**Kick-off memo: soccer humanoid robot**

Our robot soccer group needs new players for the 60 cm humanoid class. The old ones are slow to repair and lose their camera aim when they fall. We want an autonomous two-legged robot that walks, kicks, picks up the ball and takes throw-ins.

**Goals and limits**
- Height standing: 600 mm at most (class rule).
- Mass: 4.0 kg.
- Ball: tennis ball, 65 to 68 mm, 58 g. It must be taken off the floor with both hands and thrown in from behind the head.
- Sight: ball and goals visible all round at once, without turning the body.
- Running time: 0.35 h per charge at a mean draw of 50 W.
- Supply: 18.5 V nominal, to suit our chargers. The pack must change at half-time without tools.
- Falls: several per match from standing, on face, back or side, on thin carpet over a hard floor. Play goes on with the cameras still aimed.
- Computer: it carries the hand-held PC that our vision software runs on: 150.2 x 95 x 32.2 mm, 38.2 mm thick at one end, about 490 g, USB. Its screen must be readable from outside.

**Volume and cost**
- Four robots a year.
- At most 10,000 euro each for material, bought units and outside work, including the computer.

**Shop**
We are a small robotics workshop with the usual machine tools, sheet-metal and welding gear, printers, a wood and textile bench and an electronics bench. Local suppliers cast, forge, mould, extrude, cut gears, laminate, plate and make circuit boards.

---

**What the pitch asks of the body**

A foot that can be set down at any place and angle needs six axes per leg. Standing, the shoulders are 487 mm up. With the arms rolled in to pinch a ball the hands reach only about 215 mm down, so picking it up means lowering the shoulders by at least 270 mm. A full squat gives 124 mm and a 70° bow of the trunk about 80 mm; tipping the pelvis gives the rest. So the trunk gets a pitch axis, and a yaw axis for balance in a kick. Three axes per arm let two hands pinch the ball. That makes 20 driven axes.

**Where the thigh turns**

The leg's yaw servo could sit above the hip or below it. Above, its 31 mm case and 5 mm horn add 36 mm to a robot that stands 593 mm high, which breaks the 600 mm rule unless the legs shrink. I hang it inside the thigh, where the length exists anyway. The order is roll, pitch, yaw, knee.

The knee pivot lies 19 mm behind the leg's line. Only 6 mm of the shank's tube and 11 mm of the thigh's then stand behind it, instead of 25 and 30 mm, and the leg can fold to 140°.

**Body weight against servo torque**

Own gearboxes for four robots would break the cost aim, so each joint is one catalogue servo with motor, gears, sensor and driver. Two sizes are used: 6.3 N m at stall and 116 g, or 3.6 N m and 66 g. A fifth of stall is allowed steadily: 1.26 and 0.72 N m. With the robot at 4.4 kg:

- Hip roll, on one leg: 9.81 x (2.43 kg x 0.058 m + 0.98 kg x 0.116 m) = 2.5 N m.
- Hip pitch, body horizontal, two legs: 2.4 x 9.81 x 0.16 / 2 = 1.9 N m.
- Knee, one leg, bent 60°: 38 N x 0.044 m = 1.7 N m.
- Ankle pitch, weight on the toe edge: 43 N x 0.078 m = 3.4 N m. Ankle roll, on the side edge: 43 x 0.043 = 1.8 N m.
- Trunk pitch, 70° bow, the weight taken at shoulder height: 18 N x 0.118 m x sin 70° = 2.0 N m.
- Thigh yaw, twisting a loaded sole on carpet: about 43 N x 0.5 x 0.04 m = 0.9 N m. Trunk yaw, with the pelvis upright, carries only inertia.
- Shoulder pitch and roll, arm level with the ball: 2.5 N x 0.1 m + 0.6 N x 0.21 m = 0.4 N m. The elbow needs less.

The small servo would have almost nothing left at the ankle. The large one everywhere would add 9 x 50 = 450 g. So hip roll, hip pitch, knee, both ankle axes and trunk pitch get eleven large servos, and yaw and arms nine small ones. The leg and trunk loads exceed the steady rating but stay near half of stall or below, for the length of a step or bow.

**Tube that fits the servos**

A large servo needs 36 mm for its case, 5 for the horn and 5 behind for its boss and a bearing gap. That is 46 mm, the bore of stock 50 x 50 x 2 tube, so the shank is that tube. The thigh is 60 x 60 x 2 and straddles it. Pelvis and chest come from 90 x 90 and 120 x 50 tube, the upper arms from 35 x 35 x 1.5.

Folded sheet would need a seam along every limb, and castings need patterns that four robots cannot pay for. Tube arrives closed; the mill only cuts windows and leaves narrow bars, so every window must be reachable from outside. All of it is 6061-T6, black anodised with bearing seats masked.

Forks come from channel, those of the feet from slit 90 x 90 tube. The hip fork's base is only 19 mm wide, to pass the pelvis, and takes the pitch servo's 6.3 N m in twist. At 4 mm thick that is 6300 / (0.29 x 19 x 16) = 71 MPa of shear. At 2 mm it would be about 265 MPa, beyond the alloy's roughly 140 MPa.

**Pivots that spare the shafts**

A fork held only by its horn would bend the servo's shaft. The pitch and roll joints of legs and waist, and the shoulder's roll, therefore have a second cheek on a 6 mm flanged ball bearing; the ankle pitch joint has a free horn there. Shoulder pitch and elbow hang on their horns alone, so a fall on the hand loads those servos' own bearings. Whether they bear it must be worked out; if not, these joints need a second cheek too. Axles are turned from 303 stainless steel and draw out once one screw is undone.

The yaw joints have no room for a second cheek. A 20 x 31 x 5 crossed-roller ring takes the tilt: with hip pitch and hip roll both stalled about 6.3 x √2 = 8.9 N m, against a static rating above 15 N m.

**A pelvis with the pack in it**

The five-cell 1.25 Ah pack, 175 g, lies between the hips, since the computer fills the back. Legs that roll 20° inward come close to it, so it lies in foam inside a cradle of 1.5 mm bent sheet, which a leg meets before the cells. A door in the rear wall, closed by a hook-and-loop strap under a skirt that lifts, lets the pack out by hand.

**Seeing without a neck, falling on the nose**

One camera on a moving neck sees one way at a time and adds two servos. Three fixed wide-angle cameras look forward, left and right.

The front lens stands about 7 mm ahead of the cover around it and would land first. Recessing it would cut its view. Its bracket instead slides back 16 mm against a spring of 0.73 N/mm, 8 N at rest and 20 N at the end, then returns to a fixed stop. The spring absorbs only 14 N x 16 mm = 0.22 J of a fall of some 13 J, so the cover and a foam brow pad must take the blow.

**Skins and hands for four sets**

Head, chest and back shells are 1.5 mm PA12, printed from powder. Formed sheet shells would need a mould each. Sleeves and skirts are synthetic leather, which yields as limbs pass. Foam behind the shells spreads a fall. Two bent straps press the computer onto more foam, and its screen shows through a window in the back shell.

Soles and forearms are milled from 2 and 3 mm 7075-T6 plate. The ball sits between two clear PETG cups, formed over one small tool, with an inside radius of 35 mm for a ball of up to 34 mm radius. Neck, camera carrier and head plate are bent 5052 sheet.

**Power and leads**

Large servos run straight from the pack. Small ones are limited to 16 V, so three converters on the controller board feed them. Every servo has its own fuse and supply pair; a contact carries at most 2.6 A of its 3 A. Thirteen servo leads leave the board; eight of them pass the waist in free loops, through bushes wide enough for their plugs.

**Building and pit stops**

Cradle, trunk yaw drive and pack go into the pelvis first, then the legs, built from the sole up. The trunk follows with boards, head and computer, then skirts, covers and arms. Bearings are bonded before their axles slide in. A limb comes off with its horn screws and one axle screw, once its leads are unplugged and, on an arm, the sleeve is peeled off. How long a swap takes is still to be timed. Spare servos for hip pitch, trunk pitch and shoulder roll need their axle foot bonded on beforehand.

**Check against the brief**

- Height 600 mm: met, 593 mm over the head pad.
- Mass 4.0 kg: missed, about 4.4 kg. Servos, computer and pack alone are 2.5 kg. The other 1.9 kg would have to lose 0.4 kg, and I see no cheap way to that.
- Walking and kicking: missed for steady walking, which overheats the hip roll servos; the remedy is under the weak spots below. Short walks and kicks are to be tested. The loads above are static; those of quick steps and kicks have to be calculated.
- Ball off the floor: to be tested. The hip needs an estimated 101° of pitch and is free to about 105°. That is close for an estimate, so the pose and its balance over the toes must be worked out first.
- Throw from behind the head: missed. With the ball pinched the arms rise to about 142°, so the throw starts above the face. The arms must be longer, to stand steeper beside the head, and must swing past upright; the length has to be worked out, and costs mass and shoulder torque.
- Sight all round: missed straight behind, where the head hides a strip at least its own width. A fourth camera must look back through the head pad, which must be thicker so that the foam still lands first, since camera and lens fill 26 of its 30 mm; it adds a little mass and needs a USB hub with one more port. How thick the pad must be, and how wide it can open for the lens and yet cushion a fall, has to be worked out. The rest is to be tested with the lenses.
- Running time 0.35 h: met by calculation, 23.1 Wh / 50 W = 0.46 h, or 0.37 h with a fifth kept in reserve.
- Supply 18.5 V: met, 5 x 3.7 V.
- Pack change without tools: met; the time is to be tested.
- Falls and camera aim: to be tested, once sums show how foam and shells take up the 13 J and whether the servos can raise the robot again.
- Computer: met. The window in the back shell, and the one in the foam behind it, are 101 mm tall and bare the 99 mm screen with 1 mm to spare at each end. Windows of 95 mm would hide strips of 3.5 mm at its lower end and 0.5 mm at the upper.
- Four a year: met in method; no piece needs a production die.
- Cost: not costed. Catalogue servos, stock tube and printed shells serve it, but quotes must be added up against the 10,000 euro before release.

Open weak spots: hip roll works at twice its steady rating on one leg, so long one-legged stands will overheat it. So will steady walking: loaded half the time, it heats as at 2.5 x √0.5 = 1.8 N m, against 1.26. It needs a stronger servo, or rests on both legs for half the time. There are no brakes, so the robot folds when power is cut; it must squat or be held before it is switched off. Some joint ranges limit each other, such as the knee at about 124° with the hip straight, and the controller must respect that.

To the buyer: the model that follows still has the short arms and three cameras. Both, and the open points above, must be settled before it is released for building. Can you accept a robot of about 4.4 kg, plus what the arms, the camera and any stronger hip servos add?

design.py (build123d, millimetres) builds the pieces and their assembly, and ends with product, the parts list, where each made piece names the folder of its shop programs. Its other words: bodies: what moves as one, the first standing still; joins: how the copies of a body hold; joints: a tree, each at 0 in the pose drawn; stops: copies that meet at the end of a range; springs: their two ends; cables: drawn only; order: each copy with the way it comes from, and how far; show: about six seconds of the product at work; bends: pressed aside as the other moves; yearly: how many are made in a year; spec: the ratings, loads, sizes and flows of such a product; drives: what moves each axis; tools: tool points with their payload; balances: it walks, flies, swims or balances; tolerances: datums, sizes and fits that matter, by piece. Part 1 of 4:

FILE: design.py
"""X is the robot's left, y its back, z up."""

import functools
import math
from bisect import bisect
from collections import defaultdict, namedtuple
from itertools import accumulate

from build123d import *


# ---------------------------------------------------------------- skeleton
ANKLE_Z, SHANK, THIGH = 28, 122, 120
KNEE_Y = 19  # the knee lies at the rear edge of the leg, so that the leg folds flat
LEG_X = 58
HIP_RISE = 30  # hip roll above hip pitch
WAIST_Y, WAIST_Z = 4, 99  # trunk pitch, from the hip pitch axis
SHOULDER_X, SHOULDER_Y, SHOULDER_Z = 125, -7, 118  # from trunk pitch
UPPER_ARM, FOREARM = 100, 108

POSE_ANKLE, POSE_HIP, POSE_TRUNK = 2.5, -11.5, -8
POSE_ARM = {"right": (44, 2, 0), "left": (47, -4, 0)}  # shoulder forward, shoulder out, elbow

# ---------------------------------------------------------------- servos and what every joint shares
Servo = namedtuple("Servo", "half near far thick ear core chamfer horn circle pilot screw plug idler")
LARGE = Servo(half=20.1, near=13, far=48.1, thick=36, ear=4.5, core=15.1, chamfer=5, horn=28, circle=22, pilot=10, screw=2.5, plug=35, idler=14)  # Dynamixel RX-64
SMALL = Servo(half=15.5, near=11, far=35, thick=31, ear=3.5, core=10.5, chamfer=3, horn=22, circle=16, pilot=6, screw=2, plug=22.5, idler=12)  # Dynamixel DX-117
HORN_RISE, IDLER_RISE, PILOT_RISE = 5, 2, 2
HORN_TAPPED, HORN_SCREWS, ANKLE_SCREWS = range(0, 360, 45), range(45, 360, 90), (45, 90, 135, 225, 315)
MOTOR_BOSS, MOTOR_Y = 22, 31
EAR_X, EAR_ROWS = 17.3, (0, 22)
LARGE_END = [(-11, 45.3), (11, 45.3)]
LARGE_TAPPED = [(s * EAR_X, y) for y in EAR_ROWS for s in (-1, 1)] + LARGE_END
SMALL_TAPPED = [(s * 13, y) for y in (13, 25) for s in (-1, 1)]
SMALL_THROUGH = [(-13, 1), (13, 1), (-8, 31), (8, 31)]
CASE_SCREWS = [(-12, 39), (12, 39)]
PLUG_W, PLUG_L, PLUG_H, PLUG_SUNK, PLUG_NOSE = 13, 9.8, 2.4, 2.5, (3, 8, 1.4)

PITCH = {2: 0.4, 2.5: 0.45, 3: 0.5}
CLEAR = {2: 2.4, 2.5: 2.9, 3: 3.4}
SINK = {2: 4.5, 2.5: 5.6, 3: 6.8}  # ISO 10642 heads
WALL, BAR, CORNER = 2, 4, 1.6  # tube wall, lattice bar, window corner
PLAY, LEAD_IN, GRIP = 0.1, 0.3, 0.04
TUBE_PLAY = 0.4  # in the bore of a stock tube, which strays by 0.3
BOND_GAP, SLIP = 0.02, 0.02  # bearings are bonded with retaining compound, axles slide in by hand

PIVOT_BORE, PIVOT_D, PIVOT_W, PIVOT_FLANGE = 6, 13, 3.5, 15  # flanged ball bearing F686
PIVOT_GAP, PIVOT_EAR = 3, 10
AXLE_SUNK, AXLE_STEP, AXLE_HEAD, AXLE_TOP, AXLE_HOLE = 0.7, 8, 14, 4.8, 3.2
HIP_AXLE_HEAD = 10  # small, so that the raised thigh passes it
AXLE_FOOT, AXLE_FOOT_H, AXLE_SOCKET, AXLE_SEAT = 12, 2, 1.2, PIVOT_BORE + PLAY / 2
YAW_BORE, YAW_D, YAW_W = 20, 31, 5  # crossed-roller ring RAU2005, static moment over 15 N m
PIVOT_SEAT, AXLE_D, YAW_SEAT, HUB_D = PIVOT_D + BOND_GAP, PIVOT_BORE - SLIP, YAW_D + BOND_GAP, YAW_BORE - BOND_GAP
YAW_PLATE, YAW_T, YAW_LIP, YAW_BOSS, YAW_BOSS_H, YAW_LEAD_IN = 56 - TUBE_PLAY, 5, 1, 34, 5.3, 0.5
HUB_H, HUB_RIM, HUB_RIM_Z, HUB_SPIGOT = 6.5, 22, YAW_BOSS_H + 0.2, 1.5
YAW_CORNERS = [(a * 22, b * 22) for a in (-1, 1) for b in (-1, 1)]
YAW_EDGE, YAW_EDGE_DROP = 18, 3
CLINCH_HOLE, MINI_CLINCH_HOLE, MINI_CLINCH_KNURL = 4.2, 3.6, 3.7  # for self-clinching nuts and standoffs, M2.5 and M3, and for miniature ones, M2, with their knurled collar
CLIP, CLIP_WALL = (17, 8, 4), 1  # room in a cable clip

# ---------------------------------------------------------------- legs
FORK_IN = 23  # half the inside of the 50 mm tubes
FORK_OUT = FORK_IN + WALL
BLOCK_FRONT, BLOCK_REAR = -24.5, 61.5  # inside of the 90 mm tubes round an ankle or hip block
CROSS_FRONT, CROSS_REAR, CROSS_OUT, CROSS_IN, HEAD_SEAT = 14.5, 58.5, 22.2, 20.2, 5.2
ANKLE_PLATE_Z, HIP_PLATE_Z = (-6, 28), (-16, 36)
ANKLE_BRACKET_Z, HIP_BRACKET_Z = (-6, 26), (-5, 36)
SOLE_T, SOLE_HALF, SOLE_FRONT, SOLE_REAR = 2, 43, -78, 62
SOLE_SCREWS = [(s * 19, y) for s in (-1, 1) for y in (-16, 53)]
KICK_H, KICK_FOOT, FOOT_CHEEK = 20, 15, 17
KICK_SCREWS = [(x, SOLE_FRONT + 9) for x in (-32, 0, 32)]
SHANK_TOP, SHANK_FRONT_BAR, SHANK_REAR_BAR = SHANK + 9, 49, 73
KNEE_TILT, KNEE_AXLE_END, ANKLE_CLIP_Z = 34, 5.5, 19.5
KNEE_AXLE_TIP = HORN_RISE + LARGE.thick + IDLER_RISE - AXLE_SUNK - 2 * (FORK_IN + HORN_RISE)
KNEE_SCREWS = [(s * EAR_X, EAR_ROWS[1]) for s in (-1, 1)] + LARGE_END
THIGH_HALF, THIGH_TOP, THIGH_LOW, THIGH_BAR = 30, 80, 14, 47
HIP_FORK_DROP, HIP_FORK_HALF, HIP_FORK_STRIP, HIP_FORK_BASE = THIGH - THIGH_TOP - HUB_H, 19, 9.5, 4

# ---------------------------------------------------------------- pelvis, trunk, head
PELVIS_HALF, PELVIS_TOP, PELVIS_TUBE, TRAY_HALF = 72, 69, 90, 11
PELVIS_LOW = PELVIS_TOP - PELVIS_TUBE
HIP_IN = 20  # how far a leg rolls inward
BATTERY, BATTERY_PAD_T, BATTERY_BUFFER_T, BATTERY_GUARD_T, SIDE_PAD_T, BATTERY_SQUEEZE = (31, 80, 35), 10, 4, 4, 1, 1  # five cells
SHEET, BEND_R = 1.5, 1.5
CRADLE_Z, CRADLE_Y, CRADLE_FOOT, CRADLE_TOP = PELVIS_LOW + WALL, (BLOCK_FRONT + 0.5, BLOCK_REAR - 0.5), 13.2, 12
SIDE_PAD_R, SIDE_PAD_FLAP = 2, 8
CRADLE_HALF, CRADLE_SCREWS = BATTERY[0] / 2 + SIDE_PAD_T + SHEET, [(s * 5.5, y) for s in (-1, 1) for y in (-13, 19, 51)]
BATTERY_Y, BATTERY_Z = BLOCK_FRONT + BATTERY_BUFFER_T + BATTERY[1] / 2, CRADLE_Z + SHEET + BATTERY_PAD_T - BATTERY_SQUEEZE
DOOR_HALF, DOOR_POST, PACK_FUSE = 18.5, 8, (20, 16, 10)
DOOR_Z = BATTERY_Z - 1, BATTERY_Z + BATTERY[2] + PACK_FUSE[2] + 1.5
BATTERY_STRAP_Z, BATTERY_STRAP_W, BATTERY_STRAP_T = 6, 20, 2
WAIST_WAY, WAIST_WAY_D, WAIST_CLIP_X, ROOF_CLIP = (38, 40), 22, 40, (-16, 51)  # for the leads between the chest and the pelvis, where neither cover's hem comes down
WAIST_HORN_Z = PELVIS_TOP - WALL - YAW_LIP
WAIST_DROP, WAIST_FORK_BASE = WAIST_Z - WAIST_HORN_Z - HUB_H, 3
WAIST_PLATE_T, WAIST_PLATE_Z, WAIST_PLATE_ROWS = 4.5, (16, 51), (30, 38)
WAIST_PLATE_X = LARGE.thick / 2 + WAIST_PLATE_T / 2
CHEST_HALF, CHEST_LOW, CHEST_FRONT_TOP, CHEST_SIDE_TOP, CHEST_TOP = 60, 22, 130, 139, 146
PC, PC_GRIP, PC_Z, SCREEN = (95, 32.2, 150.2), (6, 40), 84, (58, 99)  # Sony Vaio UX, 38.2 thick over the grip at its battery's end
PC_Y, PC_PLUG = FORK_OUT + 1.5 + PC_GRIP[0], (16, 36)  # the plug's place on its flank
SWITCH_AT, SWITCH_HOLE = (-49, 9), (13, 19.2)  # on top of the right shoulder, the panel hole of a 21 x 15 rocker switch
STRAP_W, STRAP_Z, STRAP_SCREW_X, STRAP_END, STRAP_TAB, STRAP_HOOK = 11, 55.5, 54.5, 59.5, 20, 12
STRAP_SCREWS = [(a * STRAP_SCREW_X, PC_Z + b * STRAP_Z) for b in (-1, 1) for a in (-1, 1)]
BOARD_T, BOARD_HOLE, BOARD_LIFT, CONTROLLER, CONTROLLER_Z = 1.6, 3.2, 4, (110, 68), 88
CONTROLLER_HOLES = [(a * 51, b * 29) for a in (-1, 1) for b in (-1, 1)]
TILT_BOARD, GYRO = (48, 28), (14, 1.6, 11)
GYRO_PLACES = [((-5, -10), 0), ((11, -5), 90)]
NECK_HALF, NECK_LOW, NECK_TOP, NECK_SCREWS = 40, 119, 166, [(-30, 125), (30, 125)]
CARRIER_SCREWS, HEAD_PLATE_SCREWS = [(s * 15.2, y) for s in (-1, 1) for y in (-14, 14)], [(-30, 14), (30, 14)]
CARRIER_X, CARRIER_Y, CARRIER_RIM = 21.5, (-20, 19), NECK_TOP + 8
NECK_WAYS, NECK_WAY_D = [(30, -4), (-30, -4)], 12  # for the three camera leads and their plugs
CAMERA, CAMERA_PITCH, CAMERA_FOOT, CAMERA_HOLDER = 32, 28, 3, 12
CAMERA_WINDOW, CAMERA_SOCKET_X, CAMERA_PLUG = 22, 14, (3.2, 8, 6)  # five poles at 1.25 mm
CAMERA_HOLES = [(a * CAMERA_PITCH / 2, b * CAMERA_PITCH / 2) for a in (-1, 1) for b in (-1, 1)]
NOSE_TILT, NOSE_ROOT_Y, NOSE_UP, NOSE_REACH, NOSE_D, NOSE_WALL = 25, -16, 26, 37, 26, 3
NOSE_TRAVEL, NOSE_HOLE, NOSE_HOLE_Z, NOSE_PLAY = 16, 29, 177.3, 0.3
NOSE_FOOT, NOSE_FOOT_Y, NOSE_STEM, GUIDE_HALF, GUIDE_FRONT, GUIDE_H = 12, (-19, 3), 9, 18.3, -22, 5.5
SPRING_D, SPRING_WIRE, SPRING_COILS, SPRING_FREE, SPRING_FITTED, SPRING_Z = 16, 1, 4, 36, 25, 191  # 8 N at rest, 20 N pushed in
SPRING_SEAT, SPRING_FLANGE, BROW_PAD, BROW_PAD_Z = 13.4, 18, (24, 2.5, 5.5, 12), 197
SIDE_CAMERA = (-27, 191)
HEAD_REAR, HEAD_LUGS = 4, [(-40, 208), (40, 208)]
EYE_D, EYE_X, EYE_Y, EYE_Z, EYE_TURN = 18, 28, -49.5, 202, 15
SMILE_Y, SMILE_Z, SMILE_TILT, SMILE_R, SMILE_T = -45.5, 158, 17, 90, 1.5
HEAD_PAD, HEAD_PAD_Z, HEAD_PAD_EDGES = (102, 30, 48), 200, (5, 12)
HUB, HUB_Z, HUB_PORTS = (44, 10, 20), 140, [(0, 5), (14, 5), (-14, 5), (-14, -5)]

# Sockets on the boards: kind, place and turn
Connector = namedtuple("Connector", "w t h grip")
CONNECTORS = {"Bus": Connector(12.4, 4.9, 5.9, 3), "Power": Connector(15.5, 8.1, 15, 8),  # Molex 5267 and 5264; XT60
              "Twin": Connector(7.9, 5, 6.5, 2.5),  # JST PHD with 2 x 3 poles
              "Switch": Connector(5.9, 4.5, 6, 2.5), "Link": Connector(9.9, 4.5, 6, 2.5), "Tilt": Connector(13.9, 4.5, 6, 2.5)}  # JST PH with 2, 4 and 6 poles
BANK = {"right hip": -43, "right knee": -36, "right ankle": -29, "trunk pitch": -22, "trunk yaw": 15, "left yaw": 22, "left ankle": 29, "left knee": 36, "left hip": 43}
BANK_Y, TWIN_Y, ARM_ROW, INLET_AT, INLET_PITCH, INLET_HOLE = -26, -24, 3.9, (3, -19.5), 7.2, 4.5
TWINS = ("right hip", "right ankle", "trunk yaw", "left ankle", "left hip")  # leads for two servos, with a supply pair for each
SOCKETS = {**{name: ("Twin", (x, TWIN_Y), 270) if name in TWINS else ("Bus", (x, BANK_Y), 270) for name, x in BANK.items()},
           **{f"{side} {name}": (kind, (s * x, ARM_ROW), turn - 90 * s) for side, s in (("left", 1), ("right", -1)) for name, kind, x, turn in (("shoulder", "Bus", 45, 90), ("arm", "Twin", 28.5, 270))},
           "battery": ("Power", INLET_AT, 180), "switch": ("Switch", (-46, 21), 0), "usb": ("Link", (-35, 28.5), 180), "tilt": ("Tilt", (32, 28.5), 180)}
TILT_SOCKET = (-6, 9)

# ---------------------------------------------------------------- arms
SHOULDER_HORN_X = CHEST_HALF + SMALL.thick + HORN_RISE
SHOULDER_IN, SHOULDER_HALF = (HORN_RISE + SMALL.thick + IDLER_RISE + PIVOT_GAP) / 2, 11
ARM_TUBE, ARM_WALL, ARM_END, ARM_RELIEF = 35, 1.5, 9, 52
ARM_SHIFT = ARM_TUBE / 2 - ARM_WALL - SMALL.thick / 2  # both servos lie against the wall on their horn's side
ARM_SPACER_T, ARM_WEB = 2 * ARM_SHIFT, (-29, -58)  # the walls have no windows where the tube is open
FOREARM_T, FOREARM_HALF, RING_OUT, RING_IN = 3, 11.5, 68, 33
CUP_D, CUP_R, CUP_FOOT, CUP_WALL = 70, 36, 42, 1  # for a tennis ball of 65 to 68 mm
CUP_PILOT, CUP_DRAFT, CUP_KEY, CUP_KEY_Y = 2, 35, 7, 15  # centres and clocks the cup in the ring
CUP_TILT, PINCH = 30, 33  # with the arms rolled in by PINCH the two bowls face each other round the ball
CUP_RIM, CUP_RISE = math.sqrt(CUP_R**2 - CUP_D**2 / 4), math.sqrt(CUP_R**2 - CUP_FOOT**2 / 4)  # from the centre of the bowl

# ---------------------------------------------------------------- covers
SKIN, SEAM_Y = 1.5, 15
TRUNK_ROWS = [(-8, 67, -31, 68), (20, 70, -35, 71), (60, 73, -39, 71.5), (85, 75, -41, 71.5), (110, 73, -42, 71.5), (128, 71, -39, 71.5), (140, 68, -34, 71), (148, 65, -29, 71)]  # z, half width, front, back
HEAD_ROWS = [(144, 46, -39), (162, 51, -45), (185, 53, -50), (203, 54, -51), (210, 54, -51), (215, 53, -50), (218, 51, -48), (220, 46, -43)]  # z, half width, front
TRUNK_FULL, HEAD_FULL = (4.5, 5), 2.6
CHEST_STUDS = [(-4, 28, 71), (2, 66, 74), (-12, 134, 69.5)]  # y, z, x of the seat
STUD_WASHERS = [(9, 0.8), (9, 0.8), (7, 0.5)]  # the two lower ones are the bright eyelets
BACK_STUDS, BACK_SEAT, LUG_X, STUD_BOSS = [(26, 21), (31, 134)], 70.5, 67, 8.6
WINDOW_Z, WINDOW_END, WINDOW_MID = (33.5, 134.5), 62, 74
SKIRT_T, FRONT_PAD_T, REAR_PAD_T, SKIRT_PATCH = 2, 5, 15, (66, 22, 1)
PC_PAD_T, GRIP_PAD_T, BACK_PAD_T, CHEST_PAD_T, CHEST_PAD_SQUEEZE = 10, 2, 5, 15, 1
SLEEVE_X, SLEEVE_Y, SLEEVE_R, SLEEVE_T, SLEEVE_Z, SLEEVE_DART = 28.5, 31, 25, 1.5, (-117, 14), 30
ARM_PAD_Z = (-62, -50)

# Bent sheet, seen along its bends: start and heading of one skin, then straight lengths and (angle, inside radius).
Bent = namedtuple("Bent", "start heading legs t")
FRONT_SKIRT_Y, REAR_SKIRT_Y = BLOCK_FRONT - WALL - FRONT_PAD_T, BLOCK_REAR + WALL + REAR_PAD_T
SKIRT_ROLL_Z, REAR_ROLL_Z, REAR_PAD_LOW, CROTCH, CROTCH_LOW = 59, 51, 8, 16, -15
FRONT_SKIRT = Bent((FRONT_SKIRT_Y - SKIRT_T, SKIRT_ROLL_Z), 270, [54, (-25, 50), 13], SKIRT_T)
FRONT_CURL, REAR_CURL = (65, 16), (70, 20)
REAR_SKIRT = Bent((REAR_SKIRT_Y, REAR_ROLL_Z), 270, [60, (-14, 40), 10], SKIRT_T)
TAB_W, TAB_T, TAB_LAP, TAB_R, TAB_SLOPE, TAB_WRAP, TAB_TIP = 17, 1, 6, 5, 50, 30, 3
SLEEVE_BEND = (90, SLEEVE_R - SLEEVE_T)
SLEEVE = Bent((-SLEEVE_X, -0.2), 270, [SLEEVE_Y - SLEEVE_R - 0.2, SLEEVE_BEND, 2 * (SLEEVE_X - SLEEVE_R), SLEEVE_BEND, 2 * (SLEEVE_Y - SLEEVE_R), SLEEVE_BEND, 2 * (SLEEVE_X - SLEEVE_R), SLEEVE_BEND, SLEEVE_Y - SLEEVE_R - 0.2], SLEEVE_T)
KNUCKLE = BEND_R + SHEET
STRAP_IN = PC[0] / 2 + 0.3
STRAP_FOOT, STRAP_LEG = STRAP_END - STRAP_IN - KNUCKLE, PC_Y + PC[1] + SHEET - FORK_OUT - 2 * KNUCKLE
STRAP = Bent((-STRAP_END, FORK_OUT), 0, [STRAP_FOOT, (90, BEND_R), STRAP_LEG, (-90, BEND_R), 2 * (STRAP_IN - BEND_R), (-90, BEND_R), STRAP_LEG, (90, BEND_R), STRAP_FOOT], SHEET)
STRAP_END_STOP = Bent((PC_Y + PC[1] + SHEET, STRAP_W / 2), 90, [PC[2] / 2 + 0.3 - STRAP_Z - STRAP_W / 2 - BEND_R, (90, BEND_R), STRAP_HOOK], SHEET)
NECK_OUT = FORK_IN - TUBE_PLAY / 2
NECK = Bent((NECK_OUT, NECK_LOW), 90, [NECK_TOP - NECK_LOW - 2 * WALL, (90, WALL), 2 * (NECK_OUT - 2 * WALL), (90, WALL), NECK_TOP - NECK_LOW - 2 * WALL], WALL)
CARRIER_TOP = SIDE_CAMERA[1] + CAMERA / 2 + 2
CARRIER = Bent((-CARRIER_X, CARRIER_TOP), 270, [CARRIER_TOP - NECK_TOP - KNUCKLE, (90, BEND_R), 2 * (CARRIER_X - KNUCKLE), (90, BEND_R), CARRIER_TOP - NECK_TOP - KNUCKLE], SHEET)
NOSE_ROOT = Vector(0, NOSE_ROOT_Y, NECK_TOP + SHEET)
NOSE_RISE = Vector(0, -math.sin(math.radians(NOSE_TILT)), math.cos(math.radians(NOSE_TILT)))
NOSE = Plane(NOSE_ROOT + NOSE_RISE * NOSE_UP, x_dir=(1, 0, 0), z_dir=Vector(1, 0, 0).cross(NOSE_RISE))  # on the nose bracket, looking along the lens
CRADLE_KNEE = CRADLE_Z + (CRADLE_HALF - CRADLE_FOOT) / math.tan(math.radians(HIP_IN))  # below this its flanks slope like the leg that has rolled in
CRADLE_BENDS = [KNUCKLE * math.tan(math.radians(angle / 2)) for angle in (HIP_IN, 90 - HIP_IN)]
CRADLE_SIDE = [CRADLE_TOP - CRADLE_KNEE - CRADLE_BENDS[0], (HIP_IN, BEND_R), (CRADLE_HALF - CRADLE_FOOT) / math.sin(math.radians(HIP_IN)) - sum(CRADLE_BENDS), (90 - HIP_IN, BEND_R)]
CRADLE = Bent((-CRADLE_HALF, CRADLE_TOP), 270, [*CRADLE_SIDE, 2 * (CRADLE_FOOT - CRADLE_BENDS[1]), *reversed(CRADLE_SIDE)], SHEET)
SIDE_PAD = Bent((SHEET - CRADLE_HALF, CRADLE_TOP), 270, [CRADLE_TOP - CRADLE_KNEE - (SHEET + SIDE_PAD_R + SIDE_PAD_T) * math.tan(math.radians(HIP_IN / 2)), (HIP_IN, SIDE_PAD_R), SIDE_PAD_FLAP], SIDE_PAD_T)
HEAD_PLATE_TOP = HEAD_LUGS[0][1] + 6
HEAD_PLATE = Bent((HEAD_REAR, HEAD_PLATE_TOP), 270, [HEAD_PLATE_TOP - NECK_TOP - KNUCKLE, (90, BEND_R), 13], SHEET)


# ================================================================ sketch helpers
def polar(r, degrees):
    return Vector(r * math.cos(math.radians(degrees)), r * math.sin(math.radians(degrees)))


def flip(points):
    """The mirror image of points about x = 0, in the opposite order."""
    return [(-p[0], *p[1:]) for p in reversed(points)]


def anticlockwise(points):
    area = sum(a[0] * b[1] - b[0] * a[1] for a, b in zip(points, [*points[1:], points[0]]))
    return list(points) if area > 0 else list(reversed(points))


def outline(points, radius=0):
    """A polygon with round corners; a third number in a point is that corner's own radius."""
    points = anticlockwise(points)
    with BuildSketch() as shape:
        Polygon(*[p[:2] for p in points], align=None)
        radii = {p[:2]: p[2] if len(p) > 2 else radius for p in points}
        for r in sorted(set(radii.values()) - {0}):
            fillet([v for v in shape.vertices() if any(math.dist((v.X, v.Y), p) < 1e-6 for p in radii if radii[p] == r)], r)
    return shape.sketch


def box(x0, x1, y0, y1):
    return [(x0, y0), (x1, y0), (x1, y1), (x0, y1)]


def crossed(x0, x1, y0, y1):
    """The four cells of a bay with crossed braces."""
    corners, middle = box(x0, x1, y0, y1), ((x0 + x1) / 2, (y0 + y1) / 2)
    return [[corners[k - 1], corners[k], middle] for k in range(4)]


def inset(points, by):
    """The window that is left of a cell when bars stand on its sides."""
    points = [Vector(*p) for p in anticlockwise(points)]
    normals = [Vector(0, 0, 1).cross(b - a).normalized() for a, b in zip(points, points[1:] + points[:1])]
    return [tuple(p + (m + n) * (by / (1 + m.dot(n))))[:2] for p, m, n in zip(points, normals[-1:] + normals, normals)]


def cheek(centre, r, points):
    """A polygon whose two ends run tangentially into a circle; points go anticlockwise."""
    def touch(p, way):
        reach = Vector(*p) - Vector(*centre)
        return tuple(Vector(*centre) + polar(r, math.degrees(math.atan2(reach.Y, reach.X) + way * math.acos(r / reach.length))))[:2]

    with BuildSketch() as shape:
        Polygon(touch(points[0], -1), *points, touch(points[-1], 1), align=None)
        with Locations(centre):
            Circle(r)
    return shape.sketch


def dots(points, d):
    with BuildSketch() as shape:
        with Locations(*points):
            Circle(d / 2)
    return shape.sketch


def horn_holes(servo, centre=(0, 0), angles=HORN_SCREWS):
    return [tuple(Vector(*centre) + polar(servo.circle / 2, angle))[:2] for angle in angles]


def horn_seat(servo, centre=(0, 0), opens=None, angles=HORN_SCREWS):
    """Holes for a horn: the screws and the pilot, which slides in through a slot that opens toward that angle."""
    with BuildSketch() as shape:
        add(dots(horn_holes(servo, centre, angles), CLEAR[servo.screw]))
        if opens is None:
            add(dots([centre], servo.pilot + PLAY))
        else:
            SlotCenterPoint(Vector(*centre) + polar(servo.horn / 2, opens), centre, servo.pilot + PLAY)
    return shape.sketch


def panel(shape, cells=(), cuts=(), bar=BAR, corner=CORNER):
    """One wall: its outline, less a window in each cell between the bars' centre lines, less other cuts."""
    with BuildSketch() as wall:
        add(shape)
        if cells:
            add([outline(inset(cell, bar / 2), corner) for cell in cells], mode=Mode.SUBTRACT)
        for cut in cuts:
            add(cut, mode=Mode.SUBTRACT)
    return wall.sketch


def at_x(x):
    """A sketch plane with (y, z), facing +x."""
    return Plane.YZ.offset(x)


def at_y(y):
    """A sketch plane with (x, z), facing -y."""
    return Plane.XZ.offset(-y)


def at_z(z):
    return Plane.XY.offset(z)


def spots(points, way):
    """Places at these points, with z along way."""
    return [Plane(origin=p, z_dir=way).location for p in points]


def tapped(d, depth):
    """A blind tapped hole below z = 0: the thread, and three pitches of core hole."""
    with BuildPart() as hole:
        Cylinder(d / 2, depth, align=(Align.CENTER, Align.CENTER, Align.MAX))
        Cylinder((d - PITCH[d]) / 2, depth + 3 * PITCH[d], align=(Align.CENTER, Align.CENTER, Align.MAX))
    return hole.part


def sunk(d):
    """The countersink for a flat head, below z = 0."""
    with BuildPart() as cone:
        Cone(d / 2, SINK[d] / 2, (SINK[d] - d) / 2, align=(Align.CENTER, Align.CENTER, Align.MAX))
    return cone.part


def mouth(d=PIVOT_SEAT):
    """The lead-in of a pivot's seat, below z = 0."""
    with BuildPart() as cone:
        Cone(d / 2, d / 2 + LEAD_IN, LEAD_IN, align=(Align.CENTER, Align.CENTER, Align.MAX))
    return cone.part


def turned(points):
    """The half section (r, z) of a round piece, on the XZ plane."""
    return Plane.XZ * outline(points)


def walk(bent):
    """Each leg of a bent sheet as (point, heading, leg, centre of the bend), and last its end; the sheet lies to the left."""
    point, heading = Vector(*bent.start), bent.heading
    for leg in bent.legs:
        if isinstance(leg, tuple):
            r = leg[1] + bent.t if leg[0] > 0 else -leg[1]
            centre = point + polar(r, heading + 90)
            yield point, heading, leg, centre
            heading += leg[0]
            point = centre - polar(r, heading + 90)
        else:
            yield point, heading, leg, None
            point = point + polar(leg, heading)
    yield point, heading, None, None


def strip(bent):
    """The section of a bent sheet."""
    stations = list(walk(bent))
    with BuildSketch() as shape:
        with BuildLine():
            for t in (0, bent.t):
                for (a, heading, leg, centre), (b, after, _, _) in zip(stations, stations[1:]):
                    a, b = a + polar(t, heading + 90), b + polar(t, after + 90)
                    if centre is None:
                        Line(a, b)
                    else:
                        ThreePointArc(a, centre + (a - centre).rotate(Axis.Z, leg[0] / 2), b)
            for point, heading, _, _ in (stations[0], stations[-1]):
                Line(point, point + polar(bent.t, heading + 90))
        make_face()
    return shape.sketch


def curled(bent, curl, lip=4):
    """The same sheet, beginning with a lip and a roll (angle, radius) ahead of its start."""
    r = curl[1] + bent.t if curl[0] > 0 else -curl[1]
    heading = bent.heading - curl[0]
    start = Vector(*bent.start) + polar(r, bent.heading + 90) - polar(r, heading + 90) - polar(lip, heading)
    return Bent(tuple(start)[:2], heading, [lip, curl, *bent.legs], bent.t)


def wedge(centre, a, b, r=60):
    """A sector, for cuts that stand square to a rolled sheet."""
    return outline([tuple(centre)[:2], *(tuple(Vector(*centre) + polar(r, angle))[:2] for angle in (a, (a + b) / 2, b))])


def arch(z, half, mid, reach, full):
    """Half an oval at height z, from the line y = mid out to y = reach. full: 2 is an ellipse, 6 nearly square."""
    turns = [k * math.pi / 400 for k in range(401)]
    fine = [Vector(half * math.copysign(abs(math.cos(t)) ** (2 / full), math.cos(t)), mid + (reach - mid) * (math.sin(t) ** (2 / full) if 0 < k < 400 else 0), z) for k, t in enumerate(turns)]
    run = [0, *accumulate((b - a).length for a, b in zip(fine, fine[1:]))]
    marks = [(bisect(run, s := run[-1] * k / 16) - 1, s) for k in range(1, 16)]
    points = [fine[0], *(fine[i] + (fine[i + 1] - fine[i]) * ((s - run[i]) / (run[i + 1] - run[i])) for i, s in marks), fine[-1]]
    ways = [Vector(0, way * math.copysign(run[-1] / 16, reach - mid)) for way in (1, -1)]
    return Edge.make_spline(points, ways, parameters=list(range(17)), scale=False)


def even(rows, count=12):
    """Rows at even steps, on curves that pass through the given ones and never overshoot them."""
    steps = [math.hypot(b[0] - a[0], max(abs(v - u) for u, v in zip(a[1:], b[1:]))) for a, b in zip(rows, rows[1:])]
    rates = [[(v - u) / h for u, v in zip(a, b)] for a, b, h in zip(rows, rows[1:], steps)]
    slopes = [rates[0], *([2 * p * q / (p + q) if p * q > 0 else 0 for p, q in zip(a, b)] for a, b in zip(rates, rates[1:])), rates[-1]]
    for i in range(count):
        s, k = i * sum(steps) / (count - 1), 0
        while k < len(steps) - 1 and s > steps[k]:
            s, k = s - steps[k], k + 1
        t, h = s / steps[k], steps[k]
        yield [(1 + 2 * t) * (1 - t) ** 2 * a + t * (1 - t) ** 2 * h * p + t * t * (3 - 2 * t) * b + t * t * (t - 1) * h * q for a, b, p, q in zip(rows[k], rows[k + 1], slopes[k], slopes[k + 1])]


def shell(rows, mid, full, wall=0, count=9):
    """Half of a lofted body through rows (z, half width, reach). With wall: the room inside it, open toward y = mid."""
    sections = []
    for z, half, reach in even(rows, count):
        way = math.copysign(1, reach - mid)
        rim = arch(z, half - wall, mid, reach - way * wall, full)
        a, b, out = rim @ 0, rim @ 1, Vector(0, -way * wall)
        corners = [b, b + out, a + out, a] if wall else [b, a]
        sections.append(Wire([rim, *(Edge.make_line(p, q) for p, q in zip(corners, corners[1:]))]))
    return Solid.make_loft(sections)


# ================================================================ the pieces that the joints share
def capped_axle(head, tip=AXLE_FOOT_H - AXLE_SOCKET - PIVOT_GAP, end=AXLE_D):
    """Pivot axle with its round cap; z = 0 is the inside of the fork's cheek. It slides through the bearing, and draws out once its screw is undone."""
    collar, r = WALL + 1, AXLE_D / 2
    neck = [(end / 2, tip + 1), (r, tip + 1.5)] if end < AXLE_D else []
    with BuildPart() as axle:
        revolve(turned([(AXLE_HOLE / 2, tip), (end / 2 - LEAD_IN, tip), (end / 2, tip + LEAD_IN), *neck, (r, collar), (AXLE_STEP / 2, collar), (AXLE_STEP / 2, collar + 0.3), (head / 2, collar + 0.3),
                        (head / 2, AXLE_TOP - 0.6), (head / 2 - 0.6, AXLE_TOP), (AXLE_HOLE / 2, AXLE_TOP)]), Axis.Z)
        with Locations((0, 0, AXLE_TOP)):
            add(sunk(3), mode=Mode.SUBTRACT)
    return axle.part


def make_axle():
    return capped_axle(AXLE_HEAD)


def make_hip_axle():
    return capped_axle(HIP_AXLE_HEAD)


def make_knee_axle():
    """Borne by a reamed hole in the shank's wall, through which it reaches on to the servo's back; no spacer lies in the tube's bore."""
    return capped_axle(AXLE_HEAD, KNEE_AXLE_TIP, KNEE_AXLE_END)


def make_axle_foot():
    """Takes an axle's tip in its socket and spreads the load over the servo's plastic boss; z = 0 lies on that boss"""
    spigot, floor = PLAY - AXLE_SUNK, AXLE_FOOT_H - AXLE_SOCKET
    with BuildPart() as foot:
        revolve(turned([(AXLE_HOLE / 2, spigot), (PIVOT_BORE / 2, spigot), (PIVOT_BORE / 2, 0), (AXLE_FOOT / 2, 0), (AXLE_FOOT / 2, AXLE_FOOT_H - LEAD_IN), (AXLE_FOOT / 2 - LEAD_IN, AXLE_FOOT_H),
                        (AXLE_SEAT / 2 + LEAD_IN, AXLE_FOOT_H), (AXLE_SEAT / 2, AXLE_FOOT_H - LEAD_IN), (AXLE_SEAT / 2, floor), (AXLE_HOLE / 2, floor)]), Axis.Z)
    return foot.part


def make_yaw_hub():
    """Carries a fork in the crossed-roller ring, which takes the weight and the tilting moment off the servo's shaft.
    It is bonded into the ring where the horn puts it, so its rim stands clear and is only a catch"""
    r, spigot, top = HUB_D / 2, SMALL.pilot / 2, HUB_H + HUB_SPIGOT
    with BuildPart() as hub:
        revolve(turned([(0, 0), (r - LEAD_IN, 0), (r, LEAD_IN), (r, HUB_RIM_Z), (HUB_RIM / 2, HUB_RIM_Z), (HUB_RIM / 2, HUB_H), (spigot, HUB_H), (spigot, top - LEAD_IN), (spigot - LEAD_IN, top), (0, top)]), Axis.Z)
        extrude(dots([(0, 0)], SMALL.pilot + PLAY), PILOT_RISE + 1, mode=Mode.SUBTRACT)
        extrude(dots(horn_holes(SMALL), CLEAR[2]), HUB_H, mode=Mode.SUBTRACT)
    return hub.part


def make_yaw_plate():
    """Lid of each thigh, and the same under the roof of the pelvis: the yaw servo hangs below it, the bearing sits in its boss.
    Two lips rest on the rim of the thigh's tube and carry the body; z = 0 is level with that rim and with the horn's face."""
    half, slot = YAW_PLATE / 2, box(17, 27, -17, 17)
    cells = [box(-17, 17, 1 - half, -16), box(-10, 10, 16, half - 1), slot, flip(slot)]
    section = [(half - YAW_LEAD_IN, -YAW_T), (half, YAW_LEAD_IN - YAW_T), (half, 0), (THIGH_HALF, 0), (THIGH_HALF, YAW_LIP)]
    with BuildPart() as plate:
        extrude(at_y(0) * outline(section + flip(section)), half, both=True)
        extrude(panel(outline(box(-THIGH_HALF, THIGH_HALF, -half, half), 2), cells, [dots(SMALL_TAPPED, CLEAR[2]), dots(YAW_CORNERS, 2.5)]), YAW_T, both=True, mode=Mode.INTERSECT)
        extrude(at_z(YAW_LIP) * panel(dots([(0, 0)], YAW_BOSS), cuts=[dots(SMALL_TAPPED, 4.1)]), YAW_BOSS_H - YAW_LIP)
        extrude(at_z(YAW_BOSS_H) * dots([(0, 0)], YAW_SEAT), -YAW_W, mode=Mode.SUBTRACT)
        Cylinder(YAW_D / 2 - 1.5, 4 * YAW_T, mode=Mode.SUBTRACT)
        chamfer(plate.faces().sort_by(Axis.Z)[-1].inner_wires()[0].edges(), LEAD_IN)
        for s in (-1, 1):
            with Locations(*spots([(s * half, y, -YAW_EDGE_DROP) for y in (-YAW_EDGE, YAW_EDGE)], (s, 0, 0))):
                add(tapped(2, 5), mode=Mode.SUBTRACT)
    return plate.part


def cross_plate(shape, cells, rear_rows):
    """Ties the face of a pitch servo to the face of the roll servo behind it, along the flank at +x."""
    face, rear = LARGE.thick / 2, CROSS_REAR - WALL
    with BuildPart() as plate:
        extrude(at_x(CROSS_OUT) * panel(outline(shape), cells, [dots([(EAR_X, z) for z in EAR_ROWS], CLEAR[2.5])]), CROSS_FRONT - CROSS_OUT)
        room = [(0, 0), (face, 0), (face, CROSS_IN), (CROSS_IN, CROSS_IN), (CROSS_IN, rear + PLAY / 2), (0, rear + PLAY / 2)]
        extrude(outline(room), 60, both=True, mode=Mode.SUBTRACT)
        with BuildSketch(at_x(CROSS_OUT)):  # the heads lie below the face that the fork passes
            with Locations(*[(EAR_X - 3, z) for z in EAR_ROWS]):
                SlotCenterToCenter(6, HEAD_SEAT)
        extrude(amount=face + WALL - CROSS_OUT, mode=Mode.SUBTRACT)
        extrude(at_y(CROSS_REAR) * dots([(EAR_X, z) for z in rear_rows], CLEAR[2.5]), WALL, mode=Mode.SUBTRACT)
    return plate.part


def make_ankle_plate():
    low, high = ANKLE_PLATE_Z
    a, b, c, d = box(20.5, CROSS_REAR - 3, low + 1.5, high - 1.5)
    return cross_plate(box(CROSS_FRONT, CROSS_REAR, low, high), [[a, b, c], [a, c, d]], EAR_ROWS)


@functools.cache
def make_left_hip_plate():
    low, high = HIP_PLATE_Z
    shape = [(CROSS_FRONT, low), (CROSS_REAR, low), (CROSS_REAR, high), (48, high), (24, EAR_ROWS[1] + 5), (CROSS_FRONT, EAR_ROWS[1] + 5)]
    cells = [box(20.5, CROSS_REAR - 3, low + 1.5, 6), [(20.5, 6), (CROSS_REAR - 3, 6), (CROSS_REAR - 3, high - 2), (48, high - 2)]]
    return cross_plate(shape, cells, [HIP_RISE - z for z in EAR_ROWS])


def make_right_hip_plate():
    with BuildPart() as plate:
        add(mirror(make_left_hip_plate(), Plane.YZ, mode=Mode.PRIVATE))
    return plate.part


def pivot_bracket(span, pivot_z):
    """Straddles the front flank of a pitch servo and carries the axle of the roll joint; its rib lies between the servo's ears."""
    face, front, rib = LARGE.thick / 2 + PLAY / 2, BLOCK_FRONT + PIVOT_GAP, 3.3
    half = [(face + WALL, front), (face + WALL, -CROSS_FRONT), (face, -CROSS_FRONT), (face, -CROSS_IN), (rib, -CROSS_IN), (rib, -LARGE.core - 0.5)]
    with BuildPart() as bracket:
        extrude(at_z(span[0]) * outline(half + flip(half)), span[1] - span[0])
        for s in (-1, 1):
            extrude(at_x(s * face) * dots([(-EAR_X, z) for z in EAR_ROWS], CLEAR[2.5]), s * WALL, mode=Mode.SUBTRACT)
        extrude(at_y(front) * dots([(0, pivot_z)], AXLE_SEAT), -AXLE_SUNK, mode=Mode.SUBTRACT)
        extrude(at_y(front) * dots([(0, pivot_z)], 3), -10, mode=Mode.SUBTRACT)
    return bracket.part


def make_ankle_bracket():
    return pivot_bracket(ANKLE_BRACKET_Z, 0)


def make_hip_bracket():
    return pivot_bracket(HIP_BRACKET_Z, HIP_RISE)


# ================================================================ foot and leg
def make_sole():
    rim, front, rear = SOLE_HALF - 4, SOLE_FRONT + 11, SOLE_REAR - 5
    side = [[(rim, front), (rim, 16), (21, 16), (21, -22), (14, -34), (20, front)], box(21, rim, 16, rear - 1)]
    cells = [*side, *map(flip, side), [(-20, front), (20, front), (12, -22), (-12, -22)], box(-20, 20, -13, 50)]
    with BuildPart() as sole:
        shape = outline([(-SOLE_HALF, SOLE_FRONT, 2), (SOLE_HALF, SOLE_FRONT, 2), (SOLE_HALF, SOLE_REAR, 10), (-SOLE_HALF, SOLE_REAR, 10)])
        extrude(panel(shape, cells, [dots(SOLE_SCREWS + KICK_SCREWS, CLEAR[2])], bar=9, corner=3), SOLE_T)
        with Locations(*spots([(x, y, 0) for x, y in SOLE_SCREWS + KICK_SCREWS], (0, 0, -1))):
            add(sunk(2), mode=Mode.SUBTRACT)
    return sole.part


def make_kick_plate():
    """Angle across the toe; z = 0 is the top of the sole."""
    with BuildPart() as plate:
        extrude(panel(outline(box(-SOLE_HALF, SOLE_HALF, SOLE_FRONT, SOLE_FRONT + KICK_FOOT)), cuts=[dots(KICK_SCREWS, CLEAR[2])]), WALL)
        extrude(at_y(SOLE_FRONT) * outline([(-SOLE_HALF, 0), (SOLE_HALF, 0), (SOLE_HALF, KICK_H, 3), (-SOLE_HALF, KICK_H, 3)]), -WALL)
    return plate.part


def upright(r, half, low, base=WALL):
    """A fork's cheek that rises from its base at z = low to a circle round the axis."""
    return cheek((0, 0), r, [(-half, low + base), (-half, low), (half, low), (half, low + base)])


def make_foot_bracket():
    """Fork of the ankle roll joint: bearing in front, horn behind. The front cheek is narrow, to roll between the walls of the bent shank."""
    low = SOLE_T - ANKLE_Z
    with BuildPart() as bracket:
        half = [(FOOT_CHEEK, BLOCK_FRONT), (FORK_OUT, BLOCK_FRONT + FORK_OUT - FOOT_CHEEK), (FORK_OUT, BLOCK_REAR)]
        base = outline(half + flip(half))
        extrude(at_z(low) * panel(base, [box(-22, 22, -12, 18), box(-22, 22, 18, 49), box(-14, 14, -23, -12)], [dots(SOLE_SCREWS, CLEAR[2])]), WALL)
        extrude(at_y(BLOCK_FRONT) * panel(upright(PIVOT_EAR, FOOT_CHEEK, low), [[(-13.5, low + 1), (13.5, low + 1), (9, -8), (-9, -8)]], [dots([(0, 0)], PIVOT_SEAT)]), WALL)
        extrude(at_y(BLOCK_REAR) * panel(upright(LARGE.horn / 2, FORK_OUT, low), [[(-19, low + 1), (19, low + 1), (15, -11), (-15, -11)]], [horn_seat(LARGE, opens=90)]), -WALL)
        with Locations(*spots([(0, BLOCK_FRONT - WALL, 0)], (0, -1, 0))):
            add(mouth(), mode=Mode.SUBTRACT)
    return bracket.part


KNEE_SERVO = Plane((-FORK_IN - HORN_RISE, KNEE_Y, SHANK), x_dir=(0, *tuple(polar(1, -KNEE_TILT))[:2]), z_dir=(-1, 0, 0))  # in the left shank


@functools.cache
def make_left_shank():
    """Lattice from 50 x 50 tube; the origin is the ankle. Outside: ankle horn and knee axle. Inside: ankle idler and knee servo."""
    p, top, front_bar, rear_bar, node = FORK_OUT - 2.5, SHANK_TOP - 2.5, SHANK_FRONT_BAR, SHANK_REAR_BAR, 88
    shape = cheek((0, 0), LARGE.horn / 2, [(FORK_OUT, 19), (FORK_OUT, SHANK_TOP), (-FORK_OUT, SHANK_TOP), (-FORK_OUT, 9)])
    lower = [[(p, rear_bar - 2), (-p, node - 2), (-p, 55), (0, 54)], [(p, rear_bar - 2), (0, 54), (0, 22), (p, 22)], [(0, 54), (-p, 55), (-p, 22), (0, 22)],
             [(-p, 22), (-p, 7), (-5, 22)], [(p, 22), (4, 22), (15, 8)]]
    outer = [[(p, 111), (-p, top), (-p, node - 2)], [(p, 111), (-p, node - 2), (p, rear_bar - 2)], [(-p, top), (14, 114), (14, top)]]
    inner = [[(-p, top), (-p, 92), (-10, 113), (-1, top)]]
    on_servo = lambda points: [tuple(KNEE_SERVO.from_local_coords(q))[1:] for q in points]
    flange, ankle = FORK_OUT - 4.5, horn_seat(LARGE, opens=270, angles=ANKLE_SCREWS)
    with BuildPart() as shank:
        extrude(at_x(FORK_IN) * panel(shape, lower + outer, [ankle, dots([(KNEE_Y, SHANK)], PIVOT_BORE)]), WALL)
        with Locations(*spots([(FORK_OUT, KNEE_Y, SHANK)], (1, 0, 0))):
            add(mouth(PIVOT_BORE), mode=Mode.SUBTRACT)
        clear = [ankle, dots([(KNEE_Y, SHANK)], LARGE.horn + 1), dots(on_servo([(0, MOTOR_Y)]), MOTOR_BOSS + 1), dots(on_servo(KNEE_SCREWS), CLEAR[2.5])]
        extrude(at_x(-FORK_IN) * panel(shape, lower + inner, clear), -WALL)
        half = [(flange, front_bar - 2, CORNER), (flange, front_bar - 7), (FORK_IN, front_bar - 15), (FORK_IN, SHANK_TOP)]
        extrude(at_y(-FORK_IN) * panel(outline(half + flip(half)), crossed(-p, p, front_bar, node) + crossed(-p, p, node, top)), WALL)
        rear = [(-FORK_IN, rear_bar - 2), (FORK_IN, rear_bar - 2), (FORK_IN, SHANK - 6), (flange, SHANK - 14), (flange, rear_bar + 2, CORNER), (-flange, rear_bar + 2, CORNER), (-FORK_IN, rear_bar + 9)]
        extrude(at_y(FORK_IN) * outline(rear), -WALL)
    return shank.part

def make_right_shank():
    with BuildPart() as shank:
        add(mirror(make_left_shank(), Plane.YZ, mode=Mode.PRIVATE))
    return shank.part


@functools.cache
def make_left_thigh():
    """Lattice from 60 x 60 tube; the origin is level with the knee. Outside: knee bearing. Inside: knee horn, and the window for the yaw servo's end."""
    h, inside, knee = THIGH_HALF, THIGH_HALF - WALL, (KNEE_Y, 0)
    p, top, low = h - 2.5, THIGH_TOP - 2.5, THIGH_LOW + 3
    corners = [(h, 20), (h, THIGH_TOP), (-h, THIGH_TOP), (-h, THIGH_LOW)]
    outer = [[(p, top), (-p, top), (p, THIGH_BAR)], [(p, THIGH_BAR), (-p, top), (-p, low)], [(p, THIGH_BAR), (-p, low), (p, THIGH_LOW)], [(10, low - 2), (-p, low), (7, -2)]]
    sill = THIGH_TOP - HORN_RISE - SMALL.thick - 3
    inner = [box(-p, p, sill, top), [(p, sill), (-p, sill), (-p, low), (1, -1), (8, 14), (p, 16)]]
    lid = [(x, THIGH_TOP - YAW_EDGE_DROP) for x in (-YAW_EDGE, YAW_EDGE)]
    rail, flange = THIGH_TOP - 4.5, h - 4.5
    with BuildPart() as thigh:
        extrude(at_x(inside) * panel(cheek(knee, h - KNEE_Y, corners), outer, [dots([knee], PIVOT_SEAT)]), WALL)
        extrude(at_x(-inside) * panel(cheek(knee, LARGE.horn / 2, corners), inner, [horn_seat(LARGE, knee, 270), outline(box(h, 2 * h, -h, h))]), -WALL)
        extrude(at_y(-inside) * panel(outline(box(-inside, inside, THIGH_LOW, THIGH_TOP)), crossed(-p, p, low + 3, rail), [dots(lid, CLEAR[2])]), WALL)
        half = [(flange, THIGH_BAR - 2, CORNER), (flange, 30), (inside, 22), (inside, THIGH_TOP)]
        side = [(p, THIGH_BAR), (p, rail), (0, rail)]
        extrude(at_y(inside) * panel(outline(half + flip(half)), [side, flip(side), [(-p, THIGH_BAR), (p, THIGH_BAR), (0, rail)]], [dots(lid, CLEAR[2])]), -WALL)
        for s in (-1, 1):
            with Locations(*spots([(x, s * h, z) for x, z in lid], (0, s, 0))):
                add(sunk(2), mode=Mode.SUBTRACT)
        with Locations(*spots([(h, *knee)], (1, 0, 0))):
            add(mouth(), mode=Mode.SUBTRACT)
    return thigh.part


def make_right_thigh():
    with BuildPart() as thigh:
        add(mirror(make_left_thigh(), Plane.YZ, mode=Mode.PRIVATE))
    return thigh.part


def make_hip_fork():
    """Stands on the thigh's yaw hub; horn at +x, bearing at -x. Its base is narrow to pass the pelvis, and thick for the hip's torque."""
    low, half, waist, base = -HIP_FORK_DROP, HIP_FORK_HALF, HIP_FORK_STRIP, HIP_FORK_BASE
    window = [[(3.5 - half, low + base + 2), (half - 3.5, low + base + 2), (half - 5, -12), (5 - half, -12)]]
    with BuildPart() as fork:
        extrude(at_z(low) * panel(outline(box(-FORK_IN, FORK_IN, -waist, waist)), cuts=[horn_seat(SMALL)]), base)
        extrude(at_x(FORK_IN) * panel(upright(LARGE.horn / 2, half, low, base), window, [horn_seat(LARGE, opens=90)]), WALL)  # the pilot's slot is open
        extrude(at_x(-FORK_IN) * panel(upright(LARGE.horn / 2, half, low, base), window, [dots([(0, 0)], PIVOT_SEAT)]), -WALL)
        with Locations(*spots([(-FORK_OUT, 0, 0)], (-1, 0, 0))):
            add(mouth(), mode=Mode.SUBTRACT)
    return fork.part


# ================================================================ pelvis and trunk
def make_pelvis():
    """From 90 x 90 tube lying across the robot: roll bearings in front, roll horns behind.
    The battery's tray is narrow, clear of the inward swing of the legs; the posts of its door bear a leg's push on the cradle"""
    w, rail, end, arch = BATTERY[0] / 2, PELVIS_TOP - 4, PELVIS_HALF - 2.5, HIP_RISE + 9
    keel, ear, lug = w + 5.5, HIP_RISE - PIVOT_EAR, HIP_RISE - 13
    foot, sill, post = [(TRAY_HALF, PELVIS_LOW), (TRAY_HALF, PELVIS_LOW + WALL)], DOOR_Z[0], DOOR_HALF + DOOR_POST
    front = [*foot, (w, sill + 1), (keel, 8), (keel, arch, 5), (LEG_X - PIVOT_EAR, arch, 4), (LEG_X - PIVOT_EAR, ear, 9),
             (LEG_X + PIVOT_EAR, ear, 9), (LEG_X + PIVOT_EAR, arch - 2), (PELVIS_HALF, arch + 4), (PELVIS_HALF, PELVIS_TOP)]
    rear = [*foot, (post, sill - 5, 3), (post, arch, 5), (40, arch, 4), (46, lug, 6), (PELVIS_HALF, lug, 9), (PELVIS_HALF, PELVIS_TOP)]
    side = [[(end, rail), (38, rail), (56, 45), (end, 45)], [(38, rail), (19, arch + 4), (56, 45)]]
    cells = [*side, *map(flip, side), [(-38, rail), (38, rail), (19, arch + 4), (-19, arch + 4)]]
    door = outline(box(-DOOR_HALF, DOOR_HALF, *DOOR_Z), 3)
    pivots = [(s * LEG_X, HIP_RISE) for s in (-1, 1)]
    yaw = lambda points: [(x, y + WAIST_Y) for x, y in points]
    roof = [[(44, 22), (end, 22), (end, BLOCK_REAR - 11)], box(36, end, BLOCK_FRONT + 1, -5)]
    tray, t = outline(box(-TRAY_HALF, TRAY_HALF, BLOCK_FRONT, BLOCK_REAR)), TRAY_HALF - 2
    with BuildPart() as pelvis:
        extrude(at_y(BLOCK_FRONT) * panel(outline(front + flip(front)), cells + crossed(1 - w, w - 1, sill + 2, arch), [dots(pivots, PIVOT_SEAT)]), WALL)
        extrude(at_y(BLOCK_REAR) * panel(outline(rear + flip(rear)), cells, [door, *(horn_seat(LARGE, pivot, 270) for pivot in pivots)]), -WALL)
        cuts = [dots(yaw([(0, 0)]), YAW_BOSS + 2 * PLAY), dots(yaw(SMALL_TAPPED), 4.5), dots(yaw(YAW_CORNERS), CLEAR[2.5]), dots([WAIST_WAY, *flip([WAIST_WAY])], WAIST_WAY_D)]
        extrude(at_z(PELVIS_TOP) * panel(outline(box(-PELVIS_HALF, PELVIS_HALF, BLOCK_FRONT, BLOCK_REAR)), [*roof, *map(flip, roof)], cuts, corner=3), -WALL)
        extrude(at_z(PELVIS_LOW) * panel(tray, [box(-t, t, -9, 15), box(-t, t, 23, 47)], [dots(CRADLE_SCREWS, CLEAR[2])]), WALL)
        with Locations(*spots([(x, y, PELVIS_LOW) for x, y in CRADLE_SCREWS], (0, 0, -1))):
            add(sunk(2), mode=Mode.SUBTRACT)
        with Locations(*spots([(x, BLOCK_FRONT - WALL, z) for x, z in pivots], (0, -1, 0))):
            add(mouth(), mode=Mode.SUBTRACT)
    return pelvis.part


def make_battery_cradle():
    """Side walls for the pack, and the last stop of a leg that rolls in: thigh and hip fork meet it, and never the cells"""
    with BuildPart() as cradle:
        extrude(at_y(CRADLE_Y[0]) * strip(CRADLE), CRADLE_Y[1] - CRADLE_Y[0], dir=(0, 1, 0))
        extrude(at_z(CRADLE_Z) * dots(CRADLE_SCREWS, CLEAR[2]), SHEET, mode=Mode.SUBTRACT)
    return cradle.part


def make_waist_fork():
    """Stands on the trunk's yaw hub; horn at +x, bearing at -x."""
    low, base = -WAIST_DROP, WAIST_FORK_BASE
    window = [[(-20, low + base), (20, low + base), (13, -11), (-13, -11)]]
    with BuildPart() as fork:
        extrude(at_z(low) * panel(outline(box(-FORK_IN, FORK_IN, -FORK_OUT, FORK_OUT)), [box(-18, 18, 11, 23), box(-18, 18, -23, -11)], [horn_seat(SMALL)]), base)
        extrude(at_x(FORK_IN) * panel(upright(LARGE.horn / 2, FORK_OUT, low, base), window, [horn_seat(LARGE, opens=90)]), WALL)
        extrude(at_x(-FORK_IN) * panel(upright(PIVOT_EAR, FORK_OUT, low, base), window, [dots([(0, 0)], PIVOT_SEAT)]), -WALL)
        with Locations(*spots([(-FORK_OUT, 0, 0)], (-1, 0, 0))):
            add(mouth(), mode=Mode.SUBTRACT)
    return fork.part


def make_waist_plate():
    """Holds the trunk pitch servo between the chest frame's walls, which its round corners lead over it; x = 0 lies on the servo"""
    low, high = WAIST_PLATE_Z
    with BuildPart() as plate:
        extrude(at_x(0) * panel(outline(box(-NECK_OUT, NECK_OUT, low, high), 2), cuts=[dots([(0, MOTOR_Y)], MOTOR_BOSS + PLAY), dots(KNEE_SCREWS, CLEAR[2.5])]), WAIST_PLATE_T)
        extrude(at_x(WALL) * dots(KNEE_SCREWS, 5), WAIST_PLATE_T, mode=Mode.SUBTRACT)
        for s in (-1, 1):
            with Locations(*spots([(WAIST_PLATE_T / 2, s * NECK_OUT, z) for z in WAIST_PLATE_ROWS], (0, s, 0))):
                add(tapped(2.5, 5), mode=Mode.SUBTRACT)
        with Locations((WAIST_PLATE_T / 2, 0, high)):
            add(tapped(2.5, 5), mode=Mode.SUBTRACT)
    return plate.part


def make_chest_frame():
    """From 120 x 50 tube; the origin is the trunk pitch axis"""
    inside, p, low, mid, high, q = CHEST_HALF - WALL, CHEST_HALF - 2.5, CHEST_LOW + 2.5, 45, 122, FORK_OUT - 2.5
    clear = dots([(s * WAIST_PLATE_X, z) for s in (-1, 1) for z in WAIST_PLATE_ROWS] + NECK_SCREWS, CLEAR[2.5])
    front = [box(26, p, low, mid), [(0, mid), (p, mid), (p, 90)], [(p, 90), (p, high), (0, high)], [(0, mid), (p, 90), (0, high)]]
    rear = [box(26, 50, low + 8, mid), box(41, p, 63, 111), box(0, 50, high + 8, CHEST_TOP - 2.5)]
    clinched = [(x, CONTROLLER_Z + z) for x, z in CONTROLLER_HOLES] + STRAP_SCREWS
    side = outline([(-FORK_OUT, CHEST_LOW), (FORK_OUT, CHEST_LOW), (FORK_OUT, CHEST_TOP), (FORK_IN - 1, CHEST_TOP), (FORK_IN - 8, CHEST_SIDE_TOP, 3), (-17, CHEST_SIDE_TOP), (1 - FORK_IN, CHEST_FRONT_TOP), (-FORK_OUT, CHEST_FRONT_TOP)])
    cells = [[(-q, 34), (q, 34), (q, 60)], [(-q, 34), (q, 60), (-q, 60)], box(-q, q, 71, 83), box(-q, q, 91, 110)]
    cuts = [dots([(SHOULDER_Y, SHOULDER_Z)], SMALL.idler + PLAY), dots([(SHOULDER_Y + x, SHOULDER_Z - y) for x, y in SMALL_THROUGH], MINI_CLINCH_HOLE), dots([s[:2] for s in CHEST_STUDS], CLINCH_HOLE)]
    with BuildPart() as frame:
        extrude(at_y(-FORK_IN) * panel(outline(box(-inside, inside, CHEST_LOW, CHEST_FRONT_TOP)), [*front, *map(flip, front), box(-14, 14, low, mid)], [clear]), WALL)
        extrude(at_y(FORK_IN) * panel(outline(box(-inside, inside, CHEST_LOW, CHEST_TOP)), [*rear, *map(flip, rear), box(-14, 14, low, mid), *crossed(-41, 41, mid, high)], [clear, dots(clinched, CLINCH_HOLE)]), -WALL)
        for s in (-1, 1):
            extrude(at_x(s * inside) * panel(side, cells, cuts), s * WALL)
        with Locations(*spots([(s * WAIST_PLATE_X, FORK_OUT, z) for s in (-1, 1) for z in WAIST_PLATE_ROWS], (0, 1, 0))):  # flush under the computer
            add(sunk(2.5), mode=Mode.SUBTRACT)
    return frame.part


def make_computer_strap():
    """Presses the computer on its pad and hooks over one end"""
    with BuildPart() as strap:
        extrude(strip(STRAP), STRAP_W / 2, both=True, dir=(0, 0, 1))
        extrude(at_x(0) * strip(STRAP_END_STOP), STRAP_TAB / 2, both=True, dir=(1, 0, 0))
        extrude(at_y(FORK_OUT) * dots([(-STRAP_SCREW_X, 0), (STRAP_SCREW_X, 0)], CLEAR[3]), -SHEET, mode=Mode.SUBTRACT)
    return strap.part


def make_controller_board():
    with BuildPart() as board:
        w, h = CONTROLLER
        extrude(panel(outline(box(-w / 2, w / 2, -h / 2, h / 2), 2), cuts=[dots(CONTROLLER_HOLES, BOARD_HOLE)]), BOARD_T)
        with Locations((*INLET_AT, BOARD_T)):
            with GridLocations(INLET_PITCH, 0, 2, 1):
                Hole(INLET_HOLE / 2)
    return board.part


def make_tilt_board():
    with BuildPart() as board:
        w, h = TILT_BOARD
        extrude(panel(outline(box(-w / 2, w / 2, -h / 2, h / 2), 2), cuts=[dots([(-WAIST_PLATE_X, 0), (WAIST_PLATE_X, 0)], BOARD_HOLE)]), BOARD_T)
    return board.part


# ================================================================ neck and head
def make_neck():
    side = [(8, 131), (NECK_HALF - 2, 131), (NECK_HALF - 2, 158)]
    with BuildPart() as neck:
        extrude(at_x(0) * strip(NECK), NECK_HALF, both=True, dir=(1, 0, 0))
        for cell in (side, flip(side), [(-8, 131), (8, 131), (NECK_HALF - 2, 158), (2 - NECK_HALF, 158)]):
            extrude(at_y(0) * outline(inset(cell, BAR / 2), 2), FORK_OUT, mode=Mode.SUBTRACT)
        extrude(at_y(0) * dots(NECK_SCREWS, CLINCH_HOLE), FORK_OUT, both=True, mode=Mode.SUBTRACT)
        extrude(at_z(NECK_TOP) * dots(HEAD_PLATE_SCREWS, CLINCH_HOLE), -WALL, mode=Mode.SUBTRACT)
        extrude(at_z(NECK_TOP) * dots(CARRIER_SCREWS, CLEAR[2.5]), -WALL, mode=Mode.SUBTRACT)
        extrude(at_z(NECK_TOP) * dots(NECK_WAYS, NECK_WAY_D), -WALL, mode=Mode.SUBTRACT)
    return neck.part
